Small workshops and home machinists with light milling machines need to cut flats, flutes, gear teeth and hole circles at exact angles. They need a hand-cranked rotary table with a three-jaw chuck. It must work lying flat and standing upright, turn endlessly, and lock while a cut is taken. Arcs are also milled by cranking against the cutter. To centre work, the user must be able to spin the table directly by hand. Larger work is clamped to the table with the chuck removed.

It lives among chips, cutting oil and coolant, is oiled by hand, and is lifted on and off the machine by one person. The user must be able to take up wear in the drive without new parts.

| Item | Target or limit |
|---|---|
| Yearly volume | 1,500 |
| Work surface across | at least 90 mm |
| Height lying flat, to work surface | at most 65 mm |
| Height lying flat, over the chuck | at most 120 mm |
| Axis height, upright | at most 60 mm |
| Plan space lying flat, crank included | 200 x 200 mm |
| Mass with chuck | at most 6.5 kg |
| Angle read directly | 15 minutes or finer |
| Rotary play after adjustment | at most 0.1 degree |
| Force at the crank, against 5 N m of cutting torque | at most 30 N |
| Locked table | holds 5 N m; shifts at most 0.05 mm when locked |
| Drilling thrust on the table, lying flat | 1,000 N |
| Side force at the chuck's face | 300 N |
| Work held in the chuck | bars 2 to 25 mm, discs to 50 mm |
| Fixing to the machine | M6 bolts, both positions |
| Clamps on the table | T-nuts DIN 508 M6 x 8 |
| Chuck mount | M14 x 1, shared with the user's other chucks |

# The design

## What the cuts ask of it

Three loads shape the table: 1,000 N of drilling thrust, 300 N sideways at the chuck, and 5 N m about the axis. The height limits leave little room for bearings and gears. Reading 15 minutes means 1,440 steps a turn. On a 102 mm rim those would lie 0.22 mm apart, too close to read or to index with a plunger, so the table needs a reduction gear.

## One crank turn, ten degrees

A single-start worm drives a 36-tooth wheel. One turn gives 10 degrees, and 60 lines on the dial give 10 minutes each, 1.4 mm apart on a 26 mm diameter.

A 72-tooth wheel of the same module 1 would read finer than asked. But it puts the worm's axis 42 mm from the table's instead of 24, so its 20 mm bore would break through the round housing, which has a radius of 53 mm. It also doubles the cranking.

The worm's lead angle is 4.8 degrees. With ordinary oiled friction the cut should not drive it back, but the lock is there for cutting. The wheel is phosphor bronze, throated to wrap the worm; the shaft is nitrided 42CrMo4.

The worm lies 31.5 mm above the sole, so the handwheel can be 61 mm across and still clear the bed, by 1 mm at the working setting and at least 0.5 mm when the worm is moved out of mesh. Its pegs stand at 25 mm radius. The oiled seat drags with about 2.5 N m, so at an assumed 35% efficiency the hand force is (5 + 2.5) / (36 x 0.35) / 0.025 = 24 N.

## Setting the mesh and letting go of it

The worm shaft runs in a ductile iron sleeve, bored 2 mm off centre. Turning the sleeve by 3 degrees moves the worm 0.09 mm towards the wheel and removes about 0.2 degree of play. Turned back 80 degrees to a stop pin, it lifts the worm clear by about 0.2 mm, and the table spins by hand. Two set screws hold the setting.

A worm held at both ends would be stiffer, but needs a second eccentric in line with the first. Here the worm overhangs the sleeve by 17 mm from its middle, and one straight bore takes everything.

## A wide seat in place of two bearings

Two ball bearings on a 15 mm spindle, 30 mm apart, would fit. But drilling at 45 mm radius puts 45 N m on that spindle, and its bending alone lowers the rim by 0.04 mm.

Instead the table's underside bears on the base's ground top between radii 40 and 51 mm. Thrust near the rim goes straight down. A 40 mm journal under the table, ground to its own bore, and a 6002 bearing below centre it.

Two disc springs push the bearing's sliding outer ring down and so draw the table onto its seat with 550 N. A fixed nut would lose its preload as the seat wears; the springs are compressed 0.9 mm in total, so 0.05 mm of wear costs only about a twentieth. The side force tips with 300 N x 51 mm = 15 N m, and the springs resist with 550 N x 51 mm = 28 N m about the rim.

## Locking without pushing on the bearing

An M5 screw presses a bronze pad on the 40 mm journal, and the journal on the far side of its bore. Both contacts hold, so with friction of 0.1 and no help from the seat, 5 N m needs 5 / (2 x 0.1 x 0.02) = 1,250 N. That is about 1.25 N m on the screw.

## Work surface, nose and chuck

The table is 102 mm across and 15 mm thick. Its four T-slots are 11 mm deep, just enough for the specified nuts, and leave at least 3.5 mm of iron below.

A nose fixed in the table would save 10 mm of height, but would stand in the way of flat work. So the M14 x 1 nose is on a removable 79 x 10 mm back plate, held by two screws and T-nuts. Its neck is turned down to 12.6 mm, below the thread's core: a plain 14 mm register, 4 mm long, would keep chucks that are threaded to the mouth that far off their seat.

The chuck is 65 mm across. A knurled ring carries a spiral of 4 mm pitch that moves three jaws together. A key and bevel pinions would grip harder, but add pieces and height. Two loose bars give the extra leverage here, and also seat the chuck on its nose. The jaws' oval teeth let them go in reversed for discs.

On its thread alone, anticlockwise cuts could unscrew the chuck at an estimated 7 N m, even when it is seated with a bar, and throw it off with the work. So a left-hand M5 screw holds it, as in a drill chuck; turning that way only tightens the screw. With friction of 0.1, thread and head resist at an arm of about 1.5 mm, so 5 N m pulls the screw with 5 / 0.0015 = 3,300 N, less than half of the 9,400 N that a countersunk M5 of class 10.9 bears. Its head is sunk in a 4 mm floor in the chuck's bore, below the jaws, so that they still close on thin bars. That shortens the nose to 10.5 mm, with 7 mm of thread engaged.

## Making 1,500 a year

The base is sand-cast iron without a core: everything cast opens along the draw, with 1.5 degrees of draft and 2.5 mm of machining stock. Its bores are cut from solid. This volume would not repay a permanent mould, and milling from a block would waste much iron.

The round pieces are turned. The table's and chuck body's slots are milled and open at the rim, so that cutters run out. The wheel's teeth are milled on five axes; hobbing with radial infeed would suit the same form. The worm shaft's journal is ground. So is the spindle's, to the bore of its own base with 0.01 to 0.02 mm of play, and the two stay together. The jaws are milled from tool steel, hardened and ground.

Bearing, disc springs, circlips, oiler, stop pin, T-nuts, washers, nut, standard screws and the left-hand screw are bought.

## Order of assembly

1. Oiler, stop pin and bore circlip go into the base.
2. Spindle and wheel are screwed to the table, with the wheel's teeth running true, and the table is lowered in.
3. From below come the disc springs, the bearing and the retaining flange.
4. The worm is wound into mesh, the sleeve slid over it and clamped.
5. Thrust washer, dial, handwheel and nut follow. With the dial's screw still loose, the nut is drawn up until the worm's end play is just gone. Only then can the play in the mesh be felt, and the sleeve is set. Then come the pegs, lock pad and lock screw.
6. T-nuts and back plate go on the table.
7. The left-hand screw, jaws, scroll and circlip are fitted to the chuck body. The gripping faces are ground true in the chuck, which is then screwed on with its jaws open. The left-hand screw is tightened between them.

## Check against the brief

| Target | Verdict |
|---|---|
| Volume 1,500 | processes chosen for it; not costed |
| Work surface | met, 98 mm inside the rounded edge |
| Heights lying flat | met, 58 mm and 105 mm |
| Upright axis | met, 54 mm |
| Plan space | met, about 179 x 171 mm with the handle at its furthest |
| Mass | met, about 5.5 kg |
| Reading | met, 10 minutes |
| Play | to be tested. End play of 0.05 mm at the worm would be 0.16 degree at the wheel, and 0.045 mm of play at the table's journal, which an H7 bore allows, another 0.14. So the shaft nut is drawn up until the end play is just gone, and each journal is ground to its own bore with at most 0.02 mm, or 0.06 degree. That leaves 0.1 - 0.06 = 0.04 for the mesh, which the sleeve closes at one place, with about 14 degrees left for wear. But the wheel's 0.02 mm fit on the spindle can vary the mesh by 2 x 0.02 x tan 20° = 0.015 mm, or 0.05 degree, over a turn, so the wheel must be trued on the spindle or its teeth cut there |
| Crank force | to be tested; 24 N estimated |
| Lock, 5 N m | to be tested; 1,250 N needed on the pad |
| Shift when locked | to be tested; at most 0.02 mm with the journal ground to its bore, where an H7 bore alone would allow 0.045 mm |
| Drilling thrust | met by calculation: with the springs' 550 N, about 50 MPa in the table's hub, a third of what even GJL-150 iron bears |
| Side force | the table does not tip; part of the seat unloads, so stiffness is to be tested |
| Chuck range | met for size, about 1.4 to 30 mm, and 56 mm reversed; missed for grip at 5 N m |
| M6 bolts | met, 9.5 mm U-slots in foot and upright face |
| T-nuts | met, 0.3 mm of depth to spare |
| M14 x 1 | met for fit, also for chucks threaded to the mouth, if they are at least 10.5 mm deep; holding the user's other chucks in anticlockwise cuts is open; this chuck's run-out without a plain register is to be tested |
| Spinning by hand; wear take-up | met by the sleeve; the seat's drag takes about 50 N at the rim |
| Endless turning | met, the wheel is toothed all round and the table has no stop |
| Chips, coolant, oiling by hand | one oiler feeds seat, journal, worm and shaft, and the bearing is sealed. The seat is not: whether coolant and chips get in is to be tested, and if they do, the table's rim needs a seal |

The weak spots are these:

- **Grip.** At an estimated 500 N a jaw and friction of 0.15, a 25 mm bar slips at about 3 N m. Heavier cuts need clamps on the table. But the brief's cut is 5 N m, and a bar that slips can be snatched by the cutter. Oil can lower the friction to 0.1, so each jaw must grip with 5 / (3 x 0.1 x 0.0125) = 1,330 N, and thinner bars need more; whether longer bars and the scroll can bear that has to be worked out. The model that follows does not have this grip, and its release waits for it.
- **Nose.** The user's other chucks, if their bores have no floor for the left-hand screw, are held by the thread alone. Anticlockwise cuts can unscrew them and throw them off with the work. Allowing them only clockwise cuts in the manual does not remove that danger. Either the nose gets a lock that holds them too, or the buyer must say whether they can be left out; that answer is not in yet.
- **Depth.** The chuck's bore has a floor, so bars enter only 22 mm below the jaw tops. Those over 15 mm stop at the chuck's face, 11 mm down.
- **Jaws.** Opening has no stop, and they wind right out, so the chuck must be marked with its limits, 30 mm and 56 mm reversed.
- **Handwheel.** Fingers do not fit under it, so it must overhang the machine's bed.
- **Dial.** It must be zeroed again after the sleeve is moved.

design.py (build123d, millimetres) builds the pieces and their assembly, and ends with product, the parts list, where each made piece names the folder of its shop programs. Its other words: bodies: what moves as one, the first standing still; joins: how the copies of a body hold; joints: a tree, each at 0 in the pose drawn; after: joints that move first; holds_by: the pair that keeps a setting, or hand, or load; stops: copies that meet at the end of a range; couples: gears, screws, belts and cables; order: each copy with the way it comes from, and how far; show: about six seconds of the product at work; stands: false if it is held, hung or bolted down; mounted: what a wall, door or bench holds; comes_out: pulls right out; beside: lies by the product; carries: the load of its use; yearly: how many are made in a year; spec: the ratings, loads, sizes and flows of such a product; lead: screwed in along its way. Part 1 of 2:

FILE: design.py
"""Horizontal/vertical rotary table, 36:1, with a three-jaw scroll chuck on a back plate."""
import math

from build123d import *


UP = (Align.CENTER, Align.CENTER, Align.MIN)
PLAY, FIT = 0.04, 0.02  # running fits, and those that centre; both off the shaft
END_PLAY = 0.05
TIGHT = 0.01  # the bearing's inner ring
EDGE = 0.5  # broken edges
PITCH = {4: 0.7, 5: 0.8, 6: 1, 8: 1.25, 14: 1}  # ISO metric threads; M14 is fine
CLEAR = {4: 4.5, 5: 5.5, 6: 6.6}
KNURL_COUNT, KNURL_DEPTH, KNURL_ANGLE = 100, 0.4, 30
RELIEF_W = 2  # thread reliefs
REAM = 0.4  # left by the drill
TICK_ANGLE = 60  # engraved lines

# Base; cast sizes hold at the parting, under the sole
BASE_H, BASE_L, FOOT_T, FOOT_RIGHT = 43, 133, 12, 53.5
CENTRE_H = 54  # table axis to the upright face
WALL_IN, WALL_L = 38.5, BASE_L + 1
HOUSING_R, CORNER_ANGLE = 53, 20
STOCK, DRAFT, CAST_R, ROOT_R = 2.5, 1.5, 4, 3
U_W, U_X, U_Y = 9.5, -2.5, 58  # slots for M6 clamp bolts, lying flat
WALL_U_Y, WALL_U_Z = 59, 28.5  # the same, upright
MARK_R, MARK_D, MARK_ANGLE = 52.6, 2, -21
BOSS_L, BOSS_SIDE = 57, 43.5  # worm boss, along and across the worm
SEAT_AT, SEAT_D, BORE_END = 54, 31, -12  # spot face for the sleeve's collar, and the end of the worm's bore
ROOM_D, ROOM_Z = 40, 22.5  # the wheel's room; its mouth is the table's journal
OIL_R, OIL_D, OILER_D, OILER_L, OILER_Z, OILER_ANGLE, OILER_GRIP = 45, 2, 6, 6, 35, 115, 0.03  # a ball oiler feeds the groove in the table's seat

# Bearing: its outer ring slides in the base, where two disc springs under a circlip draw the table onto its seat with 550 N
BEARING_D, BEARING_OD, BEARING_W, BEARING_Z = 15, 32, 9, 6  # ISO 15 bearing 6002
BEARING_RINGS, BEARING_SEAT = (20.4, 27), BEARING_OD + 0.01
SPRING_OD, SPRING_ID, SPRING_T, SPRING_FREE, SPRING_H = 31.5, 16.3, 0.8, 1.85, 1.4  # DIN 2093 C 31.5, free and as fitted
RETAINER_D, RETAINER_B, RETAINER_LUG, RETAINER_GAP, RETAINER_HOLE = 33.7, 3.2, 5.4, 6.6, 2.5  # DIN 472 circlip 32 x 1.2
CLIP_T, CLIP_SLOT = 1.2, 1.3  # both circlips
SPRING_Z = BEARING_Z + BEARING_W
RETAINER_Z = SPRING_Z + 2 * SPRING_H

# Table
TABLE_D, TABLE_T, TABLE_EDGE = 102, 15, 2
SLOT_W, SLOT_LIP, SLOT_HEAD, SLOT_DEPTH = 8, 4.7, 13.5, 11  # shallow T-slots that take DIN 508 nuts M6 x 8
SLOT_END = 18
RING_R, RING_W, RING_DEPTH = (43, 33, 23), 2, 0.8  # centring rings
CENTRE_D, SPIGOT_L = 12, 6  # H7 centre bore
SEAT_R, SEAT_RELIEF, OIL_DEPTH = 40, 0.3, 0.5  # the underside bears only outside this radius
TABLE_SCALE = 72, (6.5, 4), 0.35, -2.5  # ticks: count, lengths, depth, angle of the first

# Worm gear and spindle
MODULE, TEETH, PRESSURE, WORM_PD, WHEEL_T = 1, 36, 20, 12, 8
HELIX = math.degrees(math.asin(MODULE / WORM_PD))
LEAD = math.pi * MODULE / math.cos(math.radians(HELIX))
WHEEL_R = TEETH * LEAD / (2 * math.pi)
CENTRES = WHEEL_R + WORM_PD / 2
WORM_D, WORM_ROOT, WORM_GAP, WORM_L = WORM_PD + 2 * MODULE, WORM_PD - 2.5 * MODULE, 0.75, 18
WORM_Z, WORM_ANGLE = 31.5, 25
WHEEL_Z, WHEEL_BORE, WHEEL_SCREW_R = WORM_Z - WHEEL_T / 2, 16, 12
WHEEL_D, THROAT_R = 2 * WHEEL_R + 3 * MODULE, WORM_PD / 2 - MODULE
DRUM_D, DRUM_T = ROOM_D - FIT, 5.5  # the journal under the table, ground to its own bore with at most 0.02 of play; the lock presses it against the far side
WHEEL_SEAT_D, WHEEL_SEAT = 33, BASE_H - WHEEL_Z - WHEEL_T
SPINDLE_L, SPINDLE_TAP = BASE_H - BEARING_Z, 10  # it ends flush with the bearing, and the flange is screwed tight on it
WHEEL_TAP = 11
FLANGE_D, FLANGE_T, FLANGE_SINK = 22, 5, 11.2

# Along the worm shaft, from the middle of the worm
SHAFT_D, COLLAR_AT, SHAFT_SHOULDER, SHAFT_END = 10, 14, 100, 113
FLAT_L, FLAT_DEPTH, UNDERCUT_D = 8, 0.8, 8.8
SLEEVE_AT, SLEEVE_END, SLEEVE_D, SLEEVE_COLLAR = 17, 64, 20, 30
ECCENTRIC, SLEEVE_TURN, SLEEVE_SWING = 2, 30, 80  # the throw leans towards the wheel; swung back, it lifts the worm out of mesh
STOP_D, STOP_L, STOP_WALL, STOP_DEPTH, STOP_R = 3, 10, 0.6, 6, 13.5  # an ISO 8752 pin under the sleeve ends its swing
NOTCH_W, NOTCH = 4, (-SLEEVE_TURN - 15, SLEEVE_SWING - SLEEVE_TURN - 2)  # the pin's way in the collar, with room to take up wear
SLEEVE_BAR_AT, SLEEVE_BAR_ANGLE, SLEEVE_BAR_DEPTH = 60, 130, 5.5  # hole for a tommy bar
SLEEVE_SCREWS, NECK_D, NECK_W = (37, 47), 19, 5.5  # the inner neck also leads oil to the shaft
SHIM_D, SHIM_T = 16, 1  # DIN 988
DIAL_AT, DIAL_L, DIAL_D, DIAL_SEAM, DIAL_SCREW = 64.5, 19.5, 26, 12.5, 15.7
DIAL_SCALE = 60, (6, 3, 3, 4, 3, 3), 0.25, 0
INDEX_SCALE = 1, (5,), 0.25, 180  # on the sleeve's collar
SEAM_W, SEAM_DEPTH = 0.4, 0.3
HAND_AT = DIAL_AT + DIAL_L
HAND_D, HAND_L, HAND_T, HAND_EDGE = 61, 24.5, 11, 1.5
HUB_D, HUB_L, CONE_D, HUB_SCREW = 25, 10.5, 35, 5.2
RECESS_D, RECESS_Z = 23, 17  # for the nut
PEG_R, PEG_D, PEG_L, HANDLE_L, PEG_STUD = 25, 7, 17, 27, 8
PEG_SLOT = 5  # for a screwdriver

# Lock
LOCK_Z, LOCK_ANGLE, LOCK_AF, LOCK_HEAD, LOCK_L = 38.7, -54, 10, 13, 23
LOCK_CHAMFER_R, LOCK_EDGE, DRIVER_W, DRIVER_DEPTH = 4.8, 1, 1, 2
PAD_D, PAD_L, PAD_EDGE, LOCK_TAP = 4.2 - PLAY, 16.5, 0.2, 19

# Back plate
PLATE_D, PLATE_T, PLATE_EDGE = 79, 10, 1.3
BOLT_R, BOLT_SINK, BOLT_SINK_DEPTH = 29, 11.5, 6.5
BOLT_ANGLES = 0, 180, 120, 240  # the first two serve this table, the others one with three slots
NOSE_D, NOSE_L, NOSE_TAP = 14, 10.5, 9  # M14 x 1 chuck mount, tapped M5 left-hand for the screw that holds the chuck
NUT_HEAD, NUT_NECK, NUT_T, NUT_H = 13, 7.7, 6, 10  # DIN 508 M6 x 8

# Chuck; heights count from its back
CHUCK_D, CHUCK_H, CHUCK_EDGE, CHUCK_BORE = 65, 26, 1.3, 15
FLOOR_Z = 11, 15  # the floor in its bore takes the nose screw's head, below the jaws
SCROLL_Z, SCROLL_T, BAR_D, BAR_DEPTH, BAR_Z = 5, 8, 5, 10, 21.4
SCROLL_TOP = SCROLL_Z + SCROLL_T
BODY_Z = SCROLL_TOP + END_PLAY
JOURNAL_D, CLIP_D = 25, 23.9  # DIN 471 circlip 25 x 1.2
CLIP_B, CLIP_LUG, CLIP_LUG_W, CLIP_GAP, CLIP_HOLE = 3, 4.4, 4, 4.2, 2
CAVE_R, CAVE_Z = (15.4, 29.6), 17.8  # room for the spiral
LAND_R, LAND_Z, RIDGE_Z = (15.8, 29.2), 15.3, 17.5
SCROLL_PITCH, RIDGE_W, RIDGE_R, RIDGE_TURN, ARC = 4, 1.8, 17, 990, 30  # the spiral, in arcs of 30 degrees
GUIDE_W, GUIDE_Z, GUIDE_ROOM, RIB_GAP, RIB_Z = 10, 15.5, 11, 6.5, (20, 23.3)
JAW_W, JAW_LAND, JAW_STEPS, JAW_LOW, JAW_RISE = GUIDE_W - PLAY, 2, (28.5, 18.5, 10), 28.5, 4.3
JAW_H = JAW_LOW + 2 * JAW_RISE
JAW_WAIST, TOOTH_Z, TOOTH_W, TOOTH_R = RIB_GAP - 0.4, 15.7, 2, 12  # oval teeth, so that the jaws reverse
COVE_D, COVE_DEPTH, COVE_DIP = 2.5, 0.6, 0.3  # grinding reliefs at the roots of the steps
TRUE_R = 4  # the gripping faces are ground to this radius in the chuck, clamped on a ring
DOT_D, DOT_PITCH, JAW_DOTS, GUIDE_DOTS = 1.2, 2, (13.5, 29.5), (28, 8)
DOT_SIDES = 1, 1, -1
JAW_R, JAW_OUT = 1.5, 18.5  # gripping radius as set, and where a jaw reaches the end of the spiral; rated for work 30 across, 56 reversed
JAW_ANGLES = 0, 120, 240
BAR_ANGLES = [angle + 60 for angle in JAW_ANGLES]  # holes for the tommy bars, between the jaws
TOMMY_D, TOMMY_L = BAR_D - 0.1, 80  # two loose bars seat the chuck on its nose and tighten the jaws

TABLE_TURN, CHUCK_TURN, SCROLL_TURN, CRANK_TURN, DIAL_TURN, LOCK_TURN = -81, 69, 72, 246, 265, -45


def polar(r, angle):
    return Vector(r, 0).rotate(Axis.Z, angle)


def rim(part, d, z):
    """The circular edge of that diameter at that height."""
    return [e for e in part.edges().filter_by(GeomType.CIRCLE) if abs(2 * e.radius - d) < 1e-3 and abs(e.arc_center.Z - z) < 1e-3]


def disc(d, z0, z1, mode=Mode.ADD):
    """A turned or bored diameter between two heights."""
    with Locations((0, 0, z0)):
        Cylinder(d / 2, z1 - z0, align=UP, mode=mode)


def core(d):
    return d - PITCH[d]


def relief(d):
    return round(d - 1.4 * PITCH[d], 1)


def drilled(d):
    """How far a drill goes beyond the thread of that size."""
    return 2 * PITCH[d]


def blind_hole(plane, d, depth, thread=None, thread_depth=0):
    """A drilled hole with its point, into the material under the plane; its thread is drawn plain."""
    with BuildSketch(Plane(plane.origin, plane.x_dir, -plane.y_dir), mode=Mode.PRIVATE) as half:
        Polygon((0, 2), (0, -depth - 0.3 * d), (d / 2, -depth), (d / 2, 2), align=None)
        if thread:
            Polygon((0, 2), (0, -thread_depth), (thread / 2, -thread_depth), (thread / 2, 2), align=None)
    revolve(half.sketch.faces(), Axis(plane.origin, plane.z_dir), mode=Mode.SUBTRACT)


def radial(r, angle, z):
    """The plane that touches a cylinder about z."""
    return Plane(polar(r, angle) + (0, 0, z), x_dir=(0, 0, 1), z_dir=polar(1, angle))


def ticks(d, scale, z=0, way=1):
    """Engraves the V-shaped lines of a scale on a rim of that diameter, from its end at z."""
    count, lengths, depth, first = scale
    half = 2 * depth * math.tan(math.radians(TICK_ANGLE / 2))
    for k, length in enumerate(lengths):
        with BuildSketch(Plane.XY.offset(z), mode=Mode.PRIVATE) as lines:
            with PolarLocations(d / 2, count // len(lengths), first + k * 360 / count):
                Polygon((-depth, 0), (depth, -half), (depth, half), align=None)
        extrude(lines.sketch, length, dir=(0, 0, way), mode=Mode.SUBTRACT)


def dots(number):
    """Where the dots of that jaw stand in their row."""
    return [(k - (number - 1) / 2) * DOT_PITCH for k in range(number)]


def dot(plane):
    with Locations(plane):
        Cone(0, DOT_D / 2, 0.3 * DOT_D, align=(Align.CENTER, Align.CENTER, Align.MAX), mode=Mode.SUBTRACT)


def knurl(d, z0, z1):
    """V-grooves of both hands in a rim of that diameter; they cross at its middle."""
    for hand in -1, 1:
        with PolarLocations(d / 2 - KNURL_DEPTH, KNURL_COUNT):
            with Locations(Pos(0, 0, (z0 + z1) / 2) * Rot(hand * KNURL_ANGLE, 0, 0) * Rot(0, 0, -45)):
                Box(2 * KNURL_DEPTH, 2 * KNURL_DEPTH, 1.5 * (z1 - z0), align=(Align.MIN, Align.MIN, Align.CENTER), mode=Mode.SUBTRACT)


def along_worm(along, across):
    return polar(along, WORM_ANGLE) + polar(across, WORM_ANGLE + 90)


THROW = polar(ECCENTRIC, SLEEVE_TURN)  # from the worm's axis to the sleeve's: down, and away from the wheel
SLEEVE_ACROSS, SLEEVE_Z = CENTRES + THROW.Y, WORM_Z - THROW.X
STOP = Plane(along_worm(SEAT_AT, SLEEVE_ACROSS) + (0, 0, SLEEVE_Z - STOP_R), z_dir=polar(1, WORM_ANGLE))
OILER_R = HOUSING_R - (OILER_Z + STOCK) * math.tan(math.radians(DRAFT))
OILER_DEPTH = OILER_R - OIL_R + OIL_D
# Oil holes in the seat: up from the oiler, down to the sleeve's neck, down onto the worm
OIL_HOLES = polar(OIL_R, OILER_ANGLE), along_worm(math.sqrt(OIL_R**2 - SLEEVE_ACROSS**2), SLEEVE_ACROSS), along_worm(0, SLEEVE_ACROSS)
PARTING = Plane.XY.offset(-STOCK)
SHOULDER = polar(HOUSING_R, -2 * CORNER_ANGLE)  # where the worm boss runs into the round housing
CAST_LEFT = CENTRE_H + STOCK + 1


def make_casting():
    """The base as it leaves the sand, with stock on sole, top, upright face and worm boss."""
    corner = polar(HOUSING_R / math.cos(math.radians(CORNER_ANGLE)), -CORNER_ANGLE)
    boss_corner = (HOUSING_R, (BOSS_L - HOUSING_R * math.cos(math.radians(WORM_ANGLE))) / math.sin(math.radians(WORM_ANGLE)))
    with BuildPart() as casting:
        with BuildSketch(PARTING):
            Circle(HOUSING_R)
            with Locations((-WALL_IN, 0)):
                Rectangle(CAST_LEFT, WALL_L, align=(Align.MAX, Align.CENTER))
            Polygon(SHOULDER, corner, boss_corner, along_worm(BOSS_L, BOSS_SIDE), along_worm(0, BOSS_SIDE), align=None)
        extrude(amount=BASE_H + 2 * STOCK, dir=(0, 0, 1))
        fillet([e for e in casting.edges().filter_by(Axis.Z) if e.distance_to(SHOULDER) > 1], CAST_R)
        draft([f for f in casting.faces() if abs(f.normal_at().Z) < 0.5], PARTING, DRAFT)
        with Locations(PARTING):
            Box(2 * BASE_L, 2 * BASE_L, FOOT_T + STOCK, align=UP)
        fillet(casting.faces().filter_by(Plane.XY).sort_by(Axis.Z)[1].inner_wires()[0].edges(), ROOT_R)
        with BuildSketch(PARTING) as foot:
            with Locations((-CAST_LEFT, 0)):
                Rectangle(CAST_LEFT + FOOT_RIGHT, BASE_L, align=(Align.MIN, Align.CENTER))
            fillet(foot.vertices().group_by(Axis.X)[-1], CAST_R)
        extrude(amount=2 * BASE_H, taper=DRAFT, mode=Mode.INTERSECT)
    return casting.part


def make_base():
    casting = make_casting()
    with BuildPart() as base:
        add(casting)
        with Locations((-CENTRE_H, 0, 0)):
            Box(BASE_L, 2 * BASE_L, BASE_H, align=(Align.MIN, Align.CENTER, Align.MIN), mode=Mode.INTERSECT)
        with BuildSketch():
            with Locations((U_X, U_Y + 10), (U_X, -U_Y - 10)):
                SlotCenterToCenter(20, U_W, rotation=90)
        extrude(amount=FOOT_T + CAST_R, mode=Mode.SUBTRACT)
        with BuildSketch(Plane.YZ.offset(-CENTRE_H)):
            with Locations((WALL_U_Y + 10, WALL_U_Z), (-WALL_U_Y - 10, WALL_U_Z)):
                SlotCenterToCenter(20, U_W)
        extrude(amount=CENTRE_H - WALL_IN + 1, mode=Mode.SUBTRACT)
        disc(BEARING_SEAT, 0, BASE_H, Mode.SUBTRACT)
        disc(ROOM_D, ROOM_Z, BASE_H, Mode.SUBTRACT)
        chamfer(rim(base, BEARING_SEAT, 0) + rim(base, ROOM_D, BASE_H), EDGE)
        disc(RETAINER_D, RETAINER_Z + CLIP_T - CLIP_SLOT, RETAINER_Z + CLIP_T, Mode.SUBTRACT)
        boss = Plane(along_worm(SEAT_AT, SLEEVE_ACROSS) + (0, 0, SLEEVE_Z), z_dir=polar(1, WORM_ANGLE))
        with Locations(boss):
            disc(SEAT_D, 0, 10, Mode.SUBTRACT)
        blind_hole(boss, SLEEVE_D - REAM, SEAT_AT - BORE_END, SLEEVE_D, SEAT_AT - BORE_END - 1)
        blind_hole(STOP, STOP_D, STOP_DEPTH)
        with BuildSketch(Plane(along_worm(0, SLEEVE_ACROSS) + (0, 0, SLEEVE_Z), x_dir=polar(1, WORM_ANGLE), z_dir=polar(1, WORM_ANGLE + 90))):
            with Locations(*[(at, 0) for at in SLEEVE_SCREWS]):
                Circle(5 / 2)
        extrude(amount=BOSS_SIDE + 1 - SLEEVE_ACROSS, mode=Mode.SUBTRACT)
        with Locations(radial(HOUSING_R, LOCK_ANGLE, LOCK_Z)):
            disc(core(5), ROOM_D / 2 - 2 - HOUSING_R, 0, Mode.SUBTRACT)
            disc(5, -LOCK_TAP, 0, Mode.SUBTRACT)
        blind_hole(radial(OILER_R, OILER_ANGLE, OILER_Z), OILER_D, OILER_DEPTH)
        with Locations(*OIL_HOLES):
            disc(OIL_D, OILER_Z, BASE_H, Mode.SUBTRACT)
        with Locations(polar(MARK_R, MARK_ANGLE) + (0, 0, BASE_H - MARK_D / 2)):
            Cone(0, MARK_D / 2, MARK_D / 2, align=UP, mode=Mode.SUBTRACT)  # the table's index mark
    return base.part


def make_table():
    with BuildPart() as table:
        disc(TABLE_D, 0, TABLE_T)
        fillet(rim(table, TABLE_D, TABLE_T), TABLE_EDGE)
        Hole(CENTRE_D / 2)
        chamfer(rim(table, CENTRE_D, 0) + rim(table, CENTRE_D, TABLE_T), EDGE)
        with Locations((0, 0, TABLE_T + RING_W / 2 - RING_DEPTH)):
            for r in RING_R:
                Torus(r, RING_W / 2, mode=Mode.SUBTRACT)
        for width, height in (SLOT_W, SLOT_DEPTH), (SLOT_HEAD, SLOT_DEPTH - SLOT_LIP):
            with BuildSketch(Plane.XY.offset(TABLE_T - SLOT_DEPTH)):
                with PolarLocations(SLOT_END + TABLE_D / 4, 4):
                    SlotCenterToCenter(TABLE_D / 2, width)
            extrude(amount=height, mode=Mode.SUBTRACT)
        for place in PolarLocations(WHEEL_SCREW_R, 4, 45).local_locations:
            blind_hole(Plane(place.position, z_dir=(0, 0, -1)), core(4), WHEEL_TAP + drilled(4), 4, WHEEL_TAP)
        with BuildSketch():
            Circle(SEAT_R)
            Circle(ROOM_D / 2, mode=Mode.SUBTRACT)
            with PolarLocations((SEAT_R + OIL_R - OIL_D) / 2, 1, 45):
                SlotCenterToCenter(OIL_R - SEAT_R + OIL_D, OIL_D)  # spills the oil inwards, to journal and worm
        extrude(amount=SEAT_RELIEF, mode=Mode.SUBTRACT)
        with Locations((0, 0, OIL_DEPTH - RING_W / 2)):
            Torus(OIL_R, RING_W / 2, mode=Mode.SUBTRACT)
        ticks(TABLE_D, TABLE_SCALE)
    return table.part


def make_spindle():
    """z = 0 lies against the table."""
    with BuildPart() as spindle:
        disc(CENTRE_D - FIT, 0, SPIGOT_L)
        disc(DRUM_D, -DRUM_T, 0)
        disc(WHEEL_SEAT_D, -WHEEL_SEAT, 0)
        disc(WHEEL_BORE - FIT, -WHEEL_SEAT - WHEEL_T, 0)
        disc(BEARING_D + TIGHT, -SPINDLE_L, 0)
        chamfer(rim(spindle, CENTRE_D - FIT, SPIGOT_L) + rim(spindle, DRUM_D, -DRUM_T) + rim(spindle, BEARING_D + TIGHT, -SPINDLE_L), EDGE)
        with PolarLocations(WHEEL_SCREW_R, 4, 45):
            Hole(CLEAR[4] / 2)
        blind_hole(Plane((0, 0, -SPINDLE_L), z_dir=(0, 0, -1)), core(5), SPINDLE_TAP + drilled(5), 5, SPINDLE_TAP)
    return spindle.part


def tooth_gap(z):
    """The section, at that height over the wheel's middle, of the gap that the worm's thread rolls out."""
    slope, rise = math.tan(math.radians(PRESSURE)), LEAD / (2 * math.pi)
    root = CENTRES - math.sqrt((WORM_PD / 2 + 1.25 * MODULE) ** 2 - z**2)

    def flank(x, side):
        u = CENTRES - x
        r = math.hypot(u, z)
        y = rise * math.atan2(z, u) + side * (LEAD / 4 - (r - WORM_PD / 2) * slope)
        contact = (WHEEL_R - x) / (rise * z / r**2 + side * slope * u / r)
        return Vector(x, contact, z).rotate(Axis.Z, math.degrees((y - contact) / WHEEL_R))

    left, right = ([flank(x, side) for x in (root, (root + WHEEL_D / 2) / 2, WHEEL_D / 2)] for side in (-1, 1))
    bottom = polar(root, math.degrees(rise * math.atan2(z, CENTRES - root) / WHEEL_R)) + (0, 0, z)
    return Wire([Edge.make_three_point_arc(*points) for points in (left[::-1], (left[0], bottom, right[0]), right)] + [Edge.make_line(right[2], left[2])])


def make_worm_wheel():
    """Throated, so that the worm bears along a line; a tooth points along x in the middle plane."""
    gap = Solid.make_loft([tooth_gap(k * (WHEEL_T + EDGE) / 6) for k in range(-3, 4)])
    with BuildPart() as wheel:
        disc(WHEEL_D, 0, WHEEL_T)
        with Locations((0, 0, WHEEL_T / 2)):
            Torus(CENTRES, THROAT_R, mode=Mode.SUBTRACT)
            with PolarLocations(0, TEETH, 180 / TEETH):
                add(gap, mode=Mode.SUBTRACT)
        Hole(WHEEL_BORE / 2)
        chamfer(rim(wheel, WHEEL_BORE, WHEEL_T), EDGE)
        with PolarLocations(WHEEL_SCREW_R, 4, 45):
            Hole(CLEAR[4] / 2)
    return wheel.part


def make_flange():
    with BuildPart() as flange:
        disc(FLANGE_D, -FLANGE_T, 0)
        chamfer(rim(flange, FLANGE_D, 0), EDGE)
        CounterSinkHole(CLEAR[5] / 2, FLANGE_SINK / 2, counter_sink_angle=90)
    return flange.part


# Where a gap of the worm crosses its +x side, so that it meshes with the wheel
WORM_PHASE = LEAD * (((WORM_ANGLE + 90 - TABLE_TURN) * TEETH / 360 - (270 - CRANK_TURN) / 360) % 1)
FLAT_AT, THRUST_AT = HAND_AT + HUB_SCREW, SLEEVE_AT - END_PLAY  # drawn with the end play that the shaft nut takes up


def make_worm_shaft():
    """Single start, right hand."""
    start = WORM_PHASE - 5 * LEAD
    depth = (WORM_D - WORM_ROOT) / 2 + 0.2
    with BuildPart() as gap:
        with BuildSketch(Plane.XZ):
            with Locations((WORM_ROOT / 2 + depth / 2, start)):
                Trapezoid(WORM_GAP + 2 * depth * math.tan(math.radians(PRESSURE)), depth, 90 - PRESSURE, rotation=90)
        sweep(path=Edge.make_helix(LEAD, LEAD, WORM_PD / 2, (0, 0, start)), is_frenet=True)
    with BuildPart() as shaft:
        disc(WORM_D, -WORM_L / 2, WORM_L / 2)
        chamfer(shaft.edges().filter_by(GeomType.CIRCLE), MODULE)
        for k in range(9):
            add(gap.part.moved(Pos(0, 0, k * LEAD)), mode=Mode.SUBTRACT)
        disc(WORM_ROOT - 0.3, WORM_L / 2, COLLAR_AT)
        disc(WORM_D, COLLAR_AT, THRUST_AT)
        disc(UNDERCUT_D, THRUST_AT, THRUST_AT + RELIEF_W)
        disc(SHAFT_D - PLAY, THRUST_AT + RELIEF_W, SHAFT_SHOULDER)
        fillet(rim(shaft, UNDERCUT_D, THRUST_AT) + rim(shaft, UNDERCUT_D, THRUST_AT + RELIEF_W), EDGE)
        disc(relief(8), SHAFT_SHOULDER, SHAFT_END)
        disc(8, SHAFT_SHOULDER + RELIEF_W, SHAFT_END)
        chamfer(rim(shaft, 8, SHAFT_END), 1)
        chamfer(rim(shaft, SHAFT_D - PLAY, SHAFT_SHOULDER), EDGE)
        with Locations((SHAFT_D / 2 - FLAT_DEPTH, 0, FLAT_AT)):
            Box(SHAFT_D, SHAFT_D, FLAT_L, align=(Align.MIN, Align.CENTER, Align.CENTER), mode=Mode.SUBTRACT)
    return shaft.part


def make_sleeve():
    """Turning it sets the backlash or frees the table; z counts from the middle of the worm."""
    with BuildPart() as sleeve:
        disc(NECK_D, SLEEVE_AT, SEAT_AT)
        ends = [SLEEVE_AT, *(at + side * NECK_W / 2 for at in SLEEVE_SCREWS for side in (-1, 1)), SEAT_AT]
        for z0, z1 in zip(ends[::2], ends[1::2]):
            disc(SLEEVE_D - PLAY, z0, z1)
        disc(SLEEVE_COLLAR, SEAT_AT, SLEEVE_END)
        chamfer(rim(sleeve, SLEEVE_D - PLAY, SLEEVE_AT), EDGE)
        with Locations((-ECCENTRIC, 0, SLEEVE_END)):
            Hole(SHAFT_D / 2)
        with BuildSketch(Plane.XY.offset(SEAT_AT)):
            for r in STOP_R, STOP_R + STOP_D / 2:
                SlotArc(Edge.make_circle(r, start_angle=NOTCH[0], end_angle=NOTCH[1]), NOTCH_W)
        extrude(amount=SLEEVE_END - SEAT_AT, mode=Mode.SUBTRACT)
        with Locations(radial(0, 180, SLEEVE_SCREWS[0])):
            disc(OIL_D, 0, SLEEVE_D, Mode.SUBTRACT)
        blind_hole(radial(SLEEVE_COLLAR / 2, SLEEVE_BAR_ANGLE, SLEEVE_BAR_AT), BAR_D, SLEEVE_BAR_DEPTH)
        ticks(SLEEVE_COLLAR, INDEX_SCALE, SLEEVE_END, -1)
    return sleeve.part


SHIM_RECESS = SLEEVE_END + SHIM_T - DIAL_AT


def make_dial():
    with BuildPart() as dial:
        disc(DIAL_D, 0, DIAL_L)
        chamfer(rim(dial, DIAL_D, DIAL_L), EDGE)
        disc(DIAL_D, DIAL_SEAM - SEAM_W / 2, DIAL_SEAM + SEAM_W / 2, Mode.SUBTRACT)
        disc(DIAL_D - 2 * SEAM_DEPTH, 0, DIAL_L - EDGE)
        Hole(SHAFT_D / 2)
        disc(SHIM_D + 1, 0, SHIM_RECESS, Mode.SUBTRACT)
        with Locations(radial(0, 0, DIAL_SCREW)):
            disc(4, 0, DIAL_D, Mode.SUBTRACT)
        ticks(DIAL_D, DIAL_SCALE)
    return dial.part


def make_handwheel():
    with BuildPart() as wheel:
        with BuildSketch(Plane.XZ):
            Polygon((0, 0), (HUB_D / 2, 0), (HUB_D / 2, HUB_L), (CONE_D / 2, HAND_L - HAND_T), (HAND_D / 2, HAND_L - HAND_T), (HAND_D / 2, HAND_L), (0, HAND_L), align=None)
        revolve(axis=Axis.Z)
        fillet(rim(wheel, HAND_D, HAND_L) + rim(wheel, HAND_D, HAND_L - HAND_T), HAND_EDGE)
        chamfer(rim(wheel, HUB_D, 0), EDGE)
        with Locations((0, 0, HAND_L)):
            CounterBoreHole(SHAFT_D / 2, RECESS_D / 2, HAND_L - RECESS_Z)
            with PolarLocations(PEG_R, 2, 90):
                Hole(5 / 2)
        with Locations(radial(0, 0, HUB_SCREW)):
            disc(5, 0, HUB_D, Mode.SUBTRACT)
        knurl(HAND_D, HAND_L - HAND_T, HAND_L)
    return wheel.part


def make_peg(length=PEG_L):
    with BuildPart() as peg:
        disc(PEG_D, 0, length)
        disc(relief(5), -RELIEF_W, 0)
        disc(5, -PEG_STUD, -RELIEF_W)
        chamfer(rim(peg, PEG_D, length) + rim(peg, 5, -PEG_STUD), EDGE)
        with BuildSketch(Plane.XY.offset(length)):
            SlotOverall(PEG_SLOT, DRIVER_W)
        extrude(amount=-DRIVER_DEPTH, mode=Mode.SUBTRACT)
    return peg.part


def make_handle():
    return make_peg(HANDLE_L)


def make_lock_screw():
    with BuildPart() as screw:
        with BuildSketch():
            RegularPolygon(LOCK_AF / 2, 6, major_radius=False)
        extrude(amount=LOCK_HEAD)
        with BuildSketch(Plane.XZ):
            r = LOCK_CHAMFER_R
            Polygon((0, 0), (r, 0), (r + LOCK_EDGE, LOCK_EDGE), (r + LOCK_EDGE, LOCK_HEAD - LOCK_EDGE), (r, LOCK_HEAD), (0, LOCK_HEAD), align=None)
        revolve(axis=Axis.Z, mode=Mode.INTERSECT)
        disc(relief(5), -RELIEF_W, 0)
        disc(5, -LOCK_L, -RELIEF_W)
        chamfer(rim(screw, 5, -LOCK_L), EDGE)
        with Locations((0, 0, LOCK_HEAD)):
            Box(2 * LOCK_AF, DRIVER_W, 2 * DRIVER_DEPTH, mode=Mode.SUBTRACT)
    return screw.part


def make_lock_pad():
    with BuildPart() as pad:
        disc(PAD_D, 0, PAD_L)
        chamfer(rim(pad, PAD_D, 0), PAD_EDGE)
    return pad.part


def make_back_plate():
    with BuildPart() as plate:
        disc(PLATE_D, 0, PLATE_T)
        disc(CENTRE_D - FIT, -SPIGOT_L, 0)
        disc(relief(NOSE_D), PLATE_T, PLATE_T + NOSE_L)
        disc(NOSE_D, PLATE_T + RELIEF_W, PLATE_T + NOSE_L)
        chamfer(rim(plate, PLATE_D, PLATE_T), PLATE_EDGE)
        chamfer(rim(plate, NOSE_D, PLATE_T + NOSE_L), 1)
        chamfer(rim(plate, PLATE_D, 0) + rim(plate, CENTRE_D - FIT, -SPIGOT_L), EDGE)
        with Locations(*[polar(BOLT_R, a) + (0, 0, PLATE_T) for a in BOLT_ANGLES]):
            CounterBoreHole(CLEAR[6] / 2, BOLT_SINK / 2, BOLT_SINK_DEPTH)
        blind_hole(Plane.XY.offset(PLATE_T + NOSE_L), core(5), NOSE_TAP + drilled(5), 5, NOSE_TAP)
    return plate.part


def make_tommy_bar():
    with BuildPart() as bar:
        disc(TOMMY_D, 0, TOMMY_L)
        chamfer(bar.edges().filter_by(GeomType.CIRCLE), EDGE)
    return bar.part


def guide_dots():
    return [Vector(GUIDE_DOTS[0] - DOT_PITCH + x, GUIDE_DOTS[1], CHUCK_H).rotate(Axis.Z, angle) for k, angle in enumerate(JAW_ANGLES) for x in dots(k + 1)]


def make_chuck_body():
    """Threaded from the mouth to a relief under the floor."""
    with BuildPart() as body:
        disc(CHUCK_D, BODY_Z, CHUCK_H)
        chamfer(rim(body, CHUCK_D, CHUCK_H), CHUCK_EDGE)
        disc(2 * CAVE_R[1], BODY_Z, CAVE_Z, Mode.SUBTRACT)
        disc(2 * CAVE_R[0], BODY_Z, CAVE_Z)
        disc(JOURNAL_D - FIT, SCROLL_Z, BODY_Z)
        disc(CLIP_D, 0, SCROLL_Z)
        disc(JOURNAL_D - FIT, 0, SCROLL_Z - CLIP_SLOT)
        chamfer(rim(body, JOURNAL_D - FIT, 0), EDGE)
        disc(NOSE_D, 0, FLOOR_Z[0], Mode.SUBTRACT)
        disc(NOSE_D + EDGE, FLOOR_Z[0] - RELIEF_W, FLOOR_Z[0], Mode.SUBTRACT)
        chamfer(rim(body, NOSE_D, 0), EDGE)
        disc(CHUCK_BORE, FLOOR_Z[1], CHUCK_H, Mode.SUBTRACT)
        with Locations((0, 0, FLOOR_Z[1])):
            CounterSinkHole(CLEAR[5] / 2, FLANGE_SINK / 2, counter_sink_angle=90)
        for width, z0, z1 in (GUIDE_ROOM, GUIDE_Z, RIB_Z[0]), (RIB_GAP, *RIB_Z), (GUIDE_W, RIB_Z[1], CHUCK_H):
            with BuildSketch(Plane.XY.offset(z0)):
                with PolarLocations(0, 3):
                    Rectangle(CHUCK_D, width, align=(Align.MIN, Align.CENTER))
            extrude(amount=z1 - z0, mode=Mode.SUBTRACT)
        for angle in BAR_ANGLES:
            blind_hole(radial(CHUCK_D / 2, angle, BAR_Z), BAR_D, BAR_DEPTH)
            with Locations(radial(CHUCK_D / 2, angle, BAR_Z)):
                CounterSinkHole(BAR_D / 2, BAR_D / 2 + EDGE, BAR_D / 2, 90)
        for place in guide_dots():
            dot(Plane(place))
    return body.part


def spiral(angle, offset=0):
    """The point of the ridge's middle line, or of a line beside it, at that angle, and the radius of its arc."""
    k = angle // ARC
    side = SCROLL_PITCH * ARC / 360
    centre = polar(side / (2 * math.sin(math.radians(ARC / 2))), (k + 0.5) * ARC + 90)
    r = RIDGE_R + (k + 0.5) * side + offset
    return centre + polar(r, angle), r


def make_scroll():
    with BuildPart() as scroll:
        disc(CHUCK_D, SCROLL_Z, SCROLL_TOP)
        chamfer(scroll.edges().filter_by(GeomType.CIRCLE), EDGE)
        disc(2 * LAND_R[1], SCROLL_TOP, LAND_Z)
        disc(2 * LAND_R[0], SCROLL_TOP, LAND_Z, Mode.SUBTRACT)
        Hole(JOURNAL_D / 2)
        chamfer(rim(scroll, JOURNAL_D, SCROLL_TOP), EDGE)
        with BuildSketch(Plane.XY.offset(LAND_Z)):
            with BuildLine():
                for angle in range(0, RIDGE_TURN, ARC):
                    for side in -RIDGE_W / 2, RIDGE_W / 2:
                        point, r = spiral(angle, side)
                        RadiusArc(point, spiral(angle + ARC, side)[0], -r)
                for angle, way in (0, -90), (RIDGE_TURN, 90):
                    TangentArc(spiral(angle, -RIDGE_W / 2)[0], spiral(angle, RIDGE_W / 2)[0], tangent=polar(1, angle + way))
            make_face()
        extrude(amount=RIDGE_Z - LAND_Z, dir=(0, 0, 1))
        for angle in JAW_ANGLES:
            blind_hole(radial(CHUCK_D / 2, angle, SCROLL_Z + SCROLL_T / 2), BAR_D, BAR_DEPTH)
        knurl(CHUCK_D, SCROLL_Z, SCROLL_TOP)
    return scroll.part


JAW_L = JAW_STEPS[0] - JAW_R
TRUE_AT = -math.sqrt(TRUE_R**2 - (JAW_LAND / 2) ** 2)
JAW_NOSE = (JAW_W - JAW_LAND) / 2 * math.tan(math.radians(30))


def jaw_teeth(number):
    """Where the teeth stand along that jaw: each jaw's lie a third of the pitch further out."""
    first = (RIDGE_R + SCROLL_PITCH * (0.5 + (JAW_ANGLES[number - 1] - SCROLL_TURN) / 360) - JAW_R) % SCROLL_PITCH
    return [x for k in range(8) if JAW_NOSE + TOOTH_W < (x := first + k * SCROLL_PITCH) < JAW_L - TOOTH_W / 2]


def jaw_dots(number):
    side = DOT_SIDES[number - 1]
    return [Plane((JAW_DOTS[0] + x, side * JAW_W / 2, JAW_DOTS[1]), z_dir=(0, side, 0)) for x in dots(number)]


def make_jaw(number):
    """x = 0 is the gripping face."""
    with BuildPart() as jaw:
        with BuildSketch(Plane.XY.offset(TOOTH_Z)):
            for x in jaw_teeth(number):
                with BuildSketch(mode=Mode.PRIVATE) as tooth:
                    with Locations((x + TOOTH_W / 2 - TOOTH_R, 0)):
                        Circle(TOOTH_R)
                    with Locations((x - TOOTH_W / 2 + TOOTH_R, 0)):
                        Circle(TOOTH_R, mode=Mode.INTERSECT)
                add(tooth.sketch)
        extrude(amount=CAVE_Z - TOOTH_Z)
        with Locations((-JAW_R, 0, 0)):
            disc(2 * JAW_STEPS[0], CAVE_Z, JAW_LOW)
            for k, r in enumerate(JAW_STEPS[1:]):
                tread = JAW_LOW + k * JAW_RISE
                disc(2 * r, tread, tread + JAW_RISE)
                with Locations((0, 0, tread - COVE_DIP + COVE_D / 2)):
                    Torus(r - COVE_DEPTH + COVE_D / 2, COVE_D / 2, mode=Mode.SUBTRACT)
        with BuildSketch():
            half = [(0, JAW_LAND / 2), (JAW_NOSE, JAW_W / 2), (JAW_L + 1, JAW_W / 2)]
            Polygon(*[(x, -y) for x, y in half], *half[::-1], align=None)
        extrude(amount=JAW_H, mode=Mode.INTERSECT)
        with BuildSketch(Plane.YZ):
            with Locations(*[(side * (JAW_W + JAW_WAIST) / 2, sum(RIB_Z) / 2) for side in (-1, 1)]):
                Rectangle(JAW_W, RIB_Z[1] - RIB_Z[0] + PLAY)
        extrude(amount=JAW_L, mode=Mode.SUBTRACT)
        with Locations((TRUE_AT, 0, 0)):
            disc(2 * TRUE_R, 0, JAW_H, Mode.SUBTRACT)
        for plane in jaw_dots(number):
            dot(plane)
    return jaw.part


# Bought parts
def make_ring(bore, d, t):
    with BuildPart() as ring:
        disc(d, 0, t)
        Hole(bore / 2)
    return ring.part


def make_bearing_outer_ring():
    """With its balls and seals."""
    with BuildPart() as ring:
        disc(BEARING_OD, 0, BEARING_W)
        Hole(BEARING_RINGS[1] / 2)
        disc(BEARING_RINGS[1], 0.3, BEARING_W - 0.3)
        Hole(BEARING_RINGS[0] / 2 + 0.05)
    return ring.part


def socket(af, z, depth):
    add(Solid.extrude(Pos(0, 0, z) * Face(Wire.make_polygon([polar(af / math.sqrt(3), 60 * k) for k in range(6)])), (0, 0, -depth)), mode=Mode.SUBTRACT)


def make_cap_screw(d, length, head, af):
    with BuildPart() as screw:
        disc(head, 0, d)
        disc(d, -length, 0)
        chamfer(rim(screw, head, d) + rim(screw, d, -length), d / 10)
        socket(af, d, 0.55 * d)
    return screw.part


def make_set_screw(d, length):
    with BuildPart() as screw:
        disc(d, -length, 0)
        chamfer(rim(screw, d, -length), 0.12 * d)
        socket(d / 2, 0, 0.39 * length)
    return screw.part


def make_flange_screw():
    """The nose screw has the same shape, but a left-hand thread."""
    with BuildPart() as screw:
        Cone(5 / 2, FLANGE_SINK / 2, (FLANGE_SINK - 5) / 2, align=(Align.CENTER, Align.CENTER, Align.MAX))
        disc(5, -12, 0)
        socket(3, 0, 2.2)
    return screw.part


def make_shaft_nut():
    with BuildPart() as nut:
        with BuildSketch():
            RegularPolygon(13 / 2, 6, major_radius=False)
        extrude(amount=6.8)
        disc(12.2, 0, 9.2)
        chamfer(rim(nut, 12.2, 9.2), 0.9)
        Hole(8 / 2)
    return nut.part


def make_circlip():
    inner, across = CLIP_D / 2, (CLIP_GAP + CLIP_LUG_W) / 2
    with BuildPart() as clip:
        with BuildSketch():
            with Locations((0, 0.2 * CLIP_B)):
                Circle(inner + 0.8 * CLIP_B)
            with Locations((-across, -0.6 * inner), (across, -0.6 * inner)):
                Rectangle(CLIP_LUG_W, inner + CLIP_LUG, align=(Align.CENTER, Align.MAX))
            Circle(inner + CLIP_LUG, mode=Mode.INTERSECT)
            Circle(inner, mode=Mode.SUBTRACT)
            Rectangle(CLIP_GAP, inner + 2 * CLIP_LUG, align=(Align.CENTER, Align.MAX), mode=Mode.SUBTRACT)
            down = math.sqrt((inner + CLIP_LUG - CLIP_HOLE) ** 2 - across**2)
            with Locations((-across, -down), (across, -down)):
                Circle(CLIP_HOLE / 2, mode=Mode.SUBTRACT)
        extrude(amount=CLIP_T)
    return clip.part


def make_bore_circlip():
    outer, across = RETAINER_D / 2, RETAINER_GAP / 2 + RETAINER_HOLE
    down = math.sqrt((outer - RETAINER_LUG + RETAINER_HOLE) ** 2 - across**2)
    with BuildPart() as clip:
        with BuildSketch():
            Circle(outer)
            with Locations((0, -0.2 * RETAINER_B)):
                Circle(outer - 0.8 * RETAINER_B, mode=Mode.SUBTRACT)
            with Locations((-across, -down), (across, -down)):
                Circle(RETAINER_HOLE)
                Circle(RETAINER_HOLE / 2, mode=Mode.SUBTRACT)
            Rectangle(RETAINER_GAP + 0.2, RETAINER_D, align=(Align.CENTER, Align.MAX), mode=Mode.SUBTRACT)
        extrude(amount=CLIP_T)
    return clip.part


def make_disc_spring():
    """As fitted; its outer edge stands on z = 0."""
    with BuildPart() as spring:
        with BuildSketch(Plane.XZ):
            Polygon((SPRING_OD / 2, 0), (SPRING_OD / 2, SPRING_T), (SPRING_ID / 2, SPRING_H), (SPRING_ID / 2, SPRING_H - SPRING_T), align=None)
        revolve(axis=Axis.Z)
    return spring.part


def make_oiler():
    """A thin shell with a sprung ball; z = 0 is its face."""
    with BuildPart() as oiler:
        disc(OILER_D + OILER_GRIP, -OILER_L, 0)
        chamfer(oiler.edges().filter_by(GeomType.CIRCLE), 0.3)
        Hole(OILER_D / 4)
        disc(OILER_D - 1, -OILER_L, -1, Mode.SUBTRACT)
        with Locations((0, 0, -0.3 * OILER_D)):
            Sphere(0.3 * OILER_D)
    return oiler.part


def make_stop_pin():
    with BuildPart() as pin:
        disc(STOP_D, 0, STOP_L)
        chamfer(pin.edges().filter_by(GeomType.CIRCLE), STOP_WALL / 2)
        Hole(STOP_D / 2 - STOP_WALL)
        Box(STOP_D, STOP_WALL / 2, STOP_L, align=(Align.MIN, Align.CENTER, Align.MIN), mode=Mode.SUBTRACT)
    return pin.part


def make_t_nut():
    """z = 0 is the shoulder that bears under the slot's lips."""
    with BuildPart() as nut:
        with Locations((0, 0, -NUT_T)):
            Box(NUT_HEAD, NUT_HEAD, NUT_T, align=UP)
            Box(NUT_HEAD, NUT_NECK, NUT_H, align=UP)
        Hole(6 / 2)
    return nut.part

CHUCK_Z = BASE_H + TABLE_T + PLATE_T
WASHER_T = 1.6

if __name__ == "__main__":
    table = Pos(0, 0, BASE_H) * Rot(0, 0, TABLE_TURN)
    chuck = Pos(0, 0, CHUCK_Z) * Rot(0, 0, CHUCK_TURN)
    worm = Rot(0, 0, WORM_ANGLE) * Pos(0, CENTRES, WORM_Z) * Rot(0, 90, 0)
    crank = worm * Rot(0, 0, CRANK_TURN)
    dial = worm * Rot(0, 0, DIAL_TURN) * Pos(0, 0, DIAL_AT)
    hand = crank * Pos(0, 0, HAND_AT)
    sleeve = worm * Pos(THROW)
    lock = radial(DRUM_D / 2, LOCK_ANGLE, LOCK_Z).location
    flange = Pos(0, 0, BEARING_Z - FLANGE_T) * Rot(180, 0, 0)
    bolts = [table * Rot(0, 0, a) * Pos(BOLT_R, 0, TABLE_T) for a in BOLT_ANGLES[:2]]
    t_nut, plate_screw, wheel_screw = make_t_nut(), make_cap_screw(6, 12, 10, 5), make_cap_screw(4, 25, 7, 3)
    set_screw, spring, tommy_bar = make_set_screw(5, 8), make_disc_spring(), make_tommy_bar()
    assembly = Compound(children=[
        Location() * make_base(),  # Base-1
        radial(OILER_R, OILER_ANGLE, OILER_Z).location * make_oiler(),  # Oiler-1
        STOP.offset(-STOP_DEPTH).location * make_stop_pin(),  # Stop pin-1
        Pos(0, 0, RETAINER_Z) * make_bore_circlip(),  # Bore circlip-1
        *[place * spring for place in (Pos(0, 0, RETAINER_Z) * Rot(180, 0, 0), Pos(0, 0, SPRING_Z))],  # Disc spring
        Pos(0, 0, BEARING_Z) * make_bearing_outer_ring(),  # Bearing outer ring-1
        Pos(0, 0, BEARING_Z) * make_ring(BEARING_D, BEARING_RINGS[0], BEARING_W),  # Bearing inner ring-1
        table * make_table(),  # Table-1
        table * make_spindle(),  # Spindle-1
        table * Pos(0, 0, WHEEL_Z - BASE_H) * make_worm_wheel(),  # Worm wheel-1
        *[table * Pos(0, 0, WHEEL_Z - BASE_H) * place * Rot(180, 0, 0) * wheel_screw for place in PolarLocations(WHEEL_SCREW_R, 4, 45)],  # Wheel screw
        flange * make_flange(),  # Flange-1
        flange * make_flange_screw(),  # Flange screw, thread lock-1
        crank * make_worm_shaft(),  # Worm shaft-1
        sleeve * Rot(0, 0, SLEEVE_TURN) * make_sleeve(),  # Sleeve-1
        *[sleeve * radial(NECK_D / 2 + 8, 90, at).location * set_screw for at in SLEEVE_SCREWS],  # Sleeve screw
        worm * Pos(0, 0, SLEEVE_END) * make_ring(SHAFT_D + 0.06, SHIM_D, SHIM_T),  # Thrust washer-1
        dial * make_dial(),  # Dial-1
        dial * radial((SHAFT_D - PLAY) / 2 + 6, 0, DIAL_SCREW).location * make_set_screw(4, 6),  # Dial screw-1
        hand * make_handwheel(),  # Handwheel-1
        hand * radial(SHAFT_D / 2 - FLAT_DEPTH + 8, 0, HUB_SCREW).location * set_screw,  # Hub screw-1
        hand * Pos(0, -PEG_R, HAND_L) * make_peg(),  # Peg-1
        hand * Pos(0, PEG_R, HAND_L) * make_handle(),  # Handle-1
        hand * Pos(0, 0, RECESS_Z) * make_ring(8.4, 16, WASHER_T),  # Nut washer-1
        hand * Pos(0, 0, RECESS_Z + WASHER_T) * make_shaft_nut(),  # Shaft nut-1
        lock * make_lock_pad(),  # Lock pad-1
        lock * Pos(0, 0, PAD_L + LOCK_L) * Rot(0, 0, LOCK_TURN) * make_lock_screw(),  # Lock screw-1
        table * Pos(0, 0, TABLE_T) * make_back_plate(),  # Back plate-1
        *[place * Pos(0, 0, -SLOT_LIP) * t_nut for place in bolts],  # T-nut
        *[place * Pos(0, 0, PLATE_T - BOLT_SINK_DEPTH) * plate_screw for place in bolts],  # Plate screw
        chuck * make_chuck_body(),  # Chuck body-1
        chuck * Pos(0, 0, FLOOR_Z[1]) * make_flange_screw(),  # Nose screw-1
        chuck * Rot(0, 0, SCROLL_TURN) * make_scroll(),  # Scroll-1
        chuck * Pos(0, 0, SCROLL_Z - CLIP_T) * make_circlip(),  # Circlip-1
        chuck * Pos(JAW_R, 0, 0) * make_jaw(1),  # Jaw A-1
        chuck * Rot(0, 0, JAW_ANGLES[1]) * Pos(JAW_R, 0, 0) * make_jaw(2),  # Jaw B-1
        chuck * Rot(0, 0, JAW_ANGLES[2]) * Pos(JAW_R, 0, 0) * make_jaw(3),  # Jaw C-1
        *[Pos(-TOMMY_L / 2, TABLE_D + k * 2 * BAR_D, TOMMY_D / 2) * Rot(0, 90, 0) * tommy_bar for k in (1, 2)],  # Tommy bar
    ])


def made(folder, material, finish, *threads):
    return {"folder": folder, "material": material, "finish": finish, "threads": list(threads)}


def thread(male, d, start, end):
    return {"male": male, "d": d, "pitch": PITCH[d], "from": list(start), "to": list(end)}


def copies(name, count):
    return [f"{name}-{k + 1}" for k in range(count)]


IRON, FREE, C45, ALLOY, TOOL = "cast iron", "free-cutting steel 11SMnPb30", "steel C45", "alloy steel 42CrMo4", "tool steel O1"
Z, DOWN = [0, 0, 1], [0, 0, -1]
WORM_WAY, LOCK_WAY = polar(1, WORM_ANGLE), polar(1, LOCK_ANGLE)
WORM_AT = along_worm(0, CENTRES) + (0, 0, WORM_Z)
JAWS = {k: CHUCK_TURN + angle for k, angle in zip("ABC", JAW_ANGLES)}
JAW_RANGE = [JAW_LAND / 2 * math.tan(math.radians(30)) - JAW_R, JAW_OUT - JAW_R]
SCROLL_RANGE = [-360 * travel / SCROLL_PITCH for travel in JAW_RANGE[::-1]]
PEG_THREAD = thread(True, 5, (0, 0, -PEG_STUD), (0, 0, -RELIEF_W))

product = {
    "name": "Rotary table with three-jaw chuck",
    "yearly": 1500,
    "pieces": {
        # The base's sole, top, upright face and bores are masked and stay bare
        "Base": made("base", IRON, "black paint", thread(False, 5, polar(HOUSING_R, LOCK_ANGLE) + (0, 0, LOCK_Z), polar(HOUSING_R - LOCK_TAP, LOCK_ANGLE) + (0, 0, LOCK_Z))),
        "Table": made("table", IRON, "ground steel"),  # bright iron, ground on both faces
        "Spindle": made("spindle", C45, "steel"),
        "Worm wheel": made("worm_wheel", "phosphor bronze", "bronze"),
        "Flange": made("flange", FREE, "blackened steel"),
        "Worm shaft": made("worm_shaft", ALLOY, "steel"),
        "Sleeve": made("sleeve", "ductile iron", "steel"),
        "Dial": made("dial", FREE, "satin chrome"),
        "Handwheel": made("handwheel", FREE, "black paint", *[thread(False, 5, (0, y, HAND_L), (0, y, HAND_L - HAND_T)) for y in (-PEG_R, PEG_R)]),
        "Peg": made("peg", FREE, "blackened steel", PEG_THREAD),  # peg and handle are screwed in with thread lock
        "Handle": made("handle", FREE, "blackened steel", PEG_THREAD),
        "Lock screw": made("lock_screw", FREE, "zinc steel", thread(True, 5, (0, 0, -LOCK_L), (0, 0, -RELIEF_W))),
        "Lock pad": made("lock_pad", "phosphor bronze", "bronze"),
        "Back plate": made("back_plate", C45, "bright steel", thread(True, NOSE_D, (0, 0, PLATE_T + RELIEF_W), (0, 0, PLATE_T + NOSE_L)),
                           thread(False, 5, (0, 0, PLATE_T + NOSE_L), (0, 0, PLATE_T + NOSE_L - NOSE_TAP))),
        "Chuck body": made("chuck_body", "ductile iron", "ground steel", thread(False, NOSE_D, (0, 0, EDGE), (0, 0, FLOOR_Z[0] - RELIEF_W))),  # bright iron, ground on face and hub
        "Scroll": made("scroll", ALLOY, "bright steel"),
        **{f"Jaw {k}": made(f"jaw_{k.lower()}", TOOL, "ground steel") for k in JAWS},
        "Tommy bar": made("tommy_bar", ALLOY, "blackened steel"),
        "Bearing outer ring": {"bought": "BEARING 6002"},  # the sealed type, 6002-2RS
        "Bearing inner ring": {"bought": "BEARING 6002"},
        "Wheel screw": {"bought": "ISO4762 M4x25"},
        "Flange screw, thread lock": {"bought": "ISO10642 M5x12"},
        "Sleeve screw": {"bought": "ISO4026 M5x8"},
        "Hub screw": {"bought": "ISO4026 M5x8", "finish": "blackened steel"},
        "Dial screw": {"bought": "ISO4026 M4x6", "finish": "blackened steel"},
        "Plate screw": {"bought": "ISO4762 M6x12", "finish": "blackened steel"},
        "Nut washer": {"bought": "ISO7089 M8"},
        "Shaft nut": {"bought": "ISO7040 M8"},
        "Thrust washer": {"bought": "shim ring 10 x 16 x 1, steel, DIN 988", "material": "steel strip, cold rolled", "finish": "steel", "grams": 1},
        "Bore circlip": {"bought": "bore circlip DIN 472 32 x 1.2, groove 33.7 x 1.3", "material": "spring steel", "finish": "blackened spring steel", "grams": 2.3},
        "Disc spring": {"bought": f"disc spring DIN 2093 C, 31.5 x 16.3 x 0.8, free height {SPRING_FREE}, 550 N at {SPRING_H}", "material": "spring steel 51CrV4", "finish": "phosphated, dark grey", "grams": 3.6},
        "Oiler": {"bought": "press-in ball oiler 6 x 6, DIN 3410 F", "material": "brass", "finish": "brass", "grams": 0.6},
        "Stop pin": {"bought": "spring pin 3 x 10, ISO 8752", "material": "spring steel", "finish": "oiled spring steel", "grams": 0.3},
        "Nose screw": {"bought": "left-hand countersunk screw M5 x 12, hexagon socket", "material": "steel, class 10.9", "finish": "blackened steel", "grams": 2.5, "threads": [thread(True, 5, (0, 0, -12), (0, 0, -(FLANGE_SINK - 5) / 2))]},
        "T-nut": {"bought": "T-slot nut DIN 508 M6 x 8", "material": "steel, class 10", "finish": "blackened steel", "grams": 9, "threads": [thread(False, 6, (0, 0, -NUT_T), (0, 0, NUT_H - NUT_T))]},
        "Circlip": {"bought": "shaft circlip DIN 471 25 x 1.2, groove 23.9 x 1.3", "material": "spring steel", "finish": "blackened spring steel", "grams": 1.8},
    },
    "bodies": {
        "base": ["Base-1"],  # the lock pad counts with it, though it floats in its hole
        "table": ["Table-1", "Spindle-1", "Worm wheel-1", *copies("Wheel screw", 4), "Bearing inner ring-1", "Flange-1", "Flange screw, thread lock-1",
                  "Back plate-1", *copies("T-nut", 2), *copies("Plate screw", 2), "Chuck body-1", "Nose screw-1", "Circlip-1"],
        "crank": ["Worm shaft-1", "Thrust washer-1", "Handwheel-1", "Hub screw-1", "Peg-1", "Handle-1", "Nut washer-1", "Shaft nut-1"],  # the thrust washer floats
        "dial": ["Dial-1", "Dial screw-1"],
        "sleeve": ["Sleeve-1"],
        "lock": ["Lock screw-1"],
        "scroll": ["Scroll-1"],
        **{f"jaw {k}": [f"Jaw {k}-1"] for k in JAWS},
    },
    "joins": [["Oiler-1", "Base-1", "press"], ["Stop pin-1", "Base-1", "press"], ["Bore circlip-1", "Base-1", "snap"], ["Bearing inner ring-1", "Spindle-1", "press"], ["Circlip-1", "Chuck body-1", "snap"]],
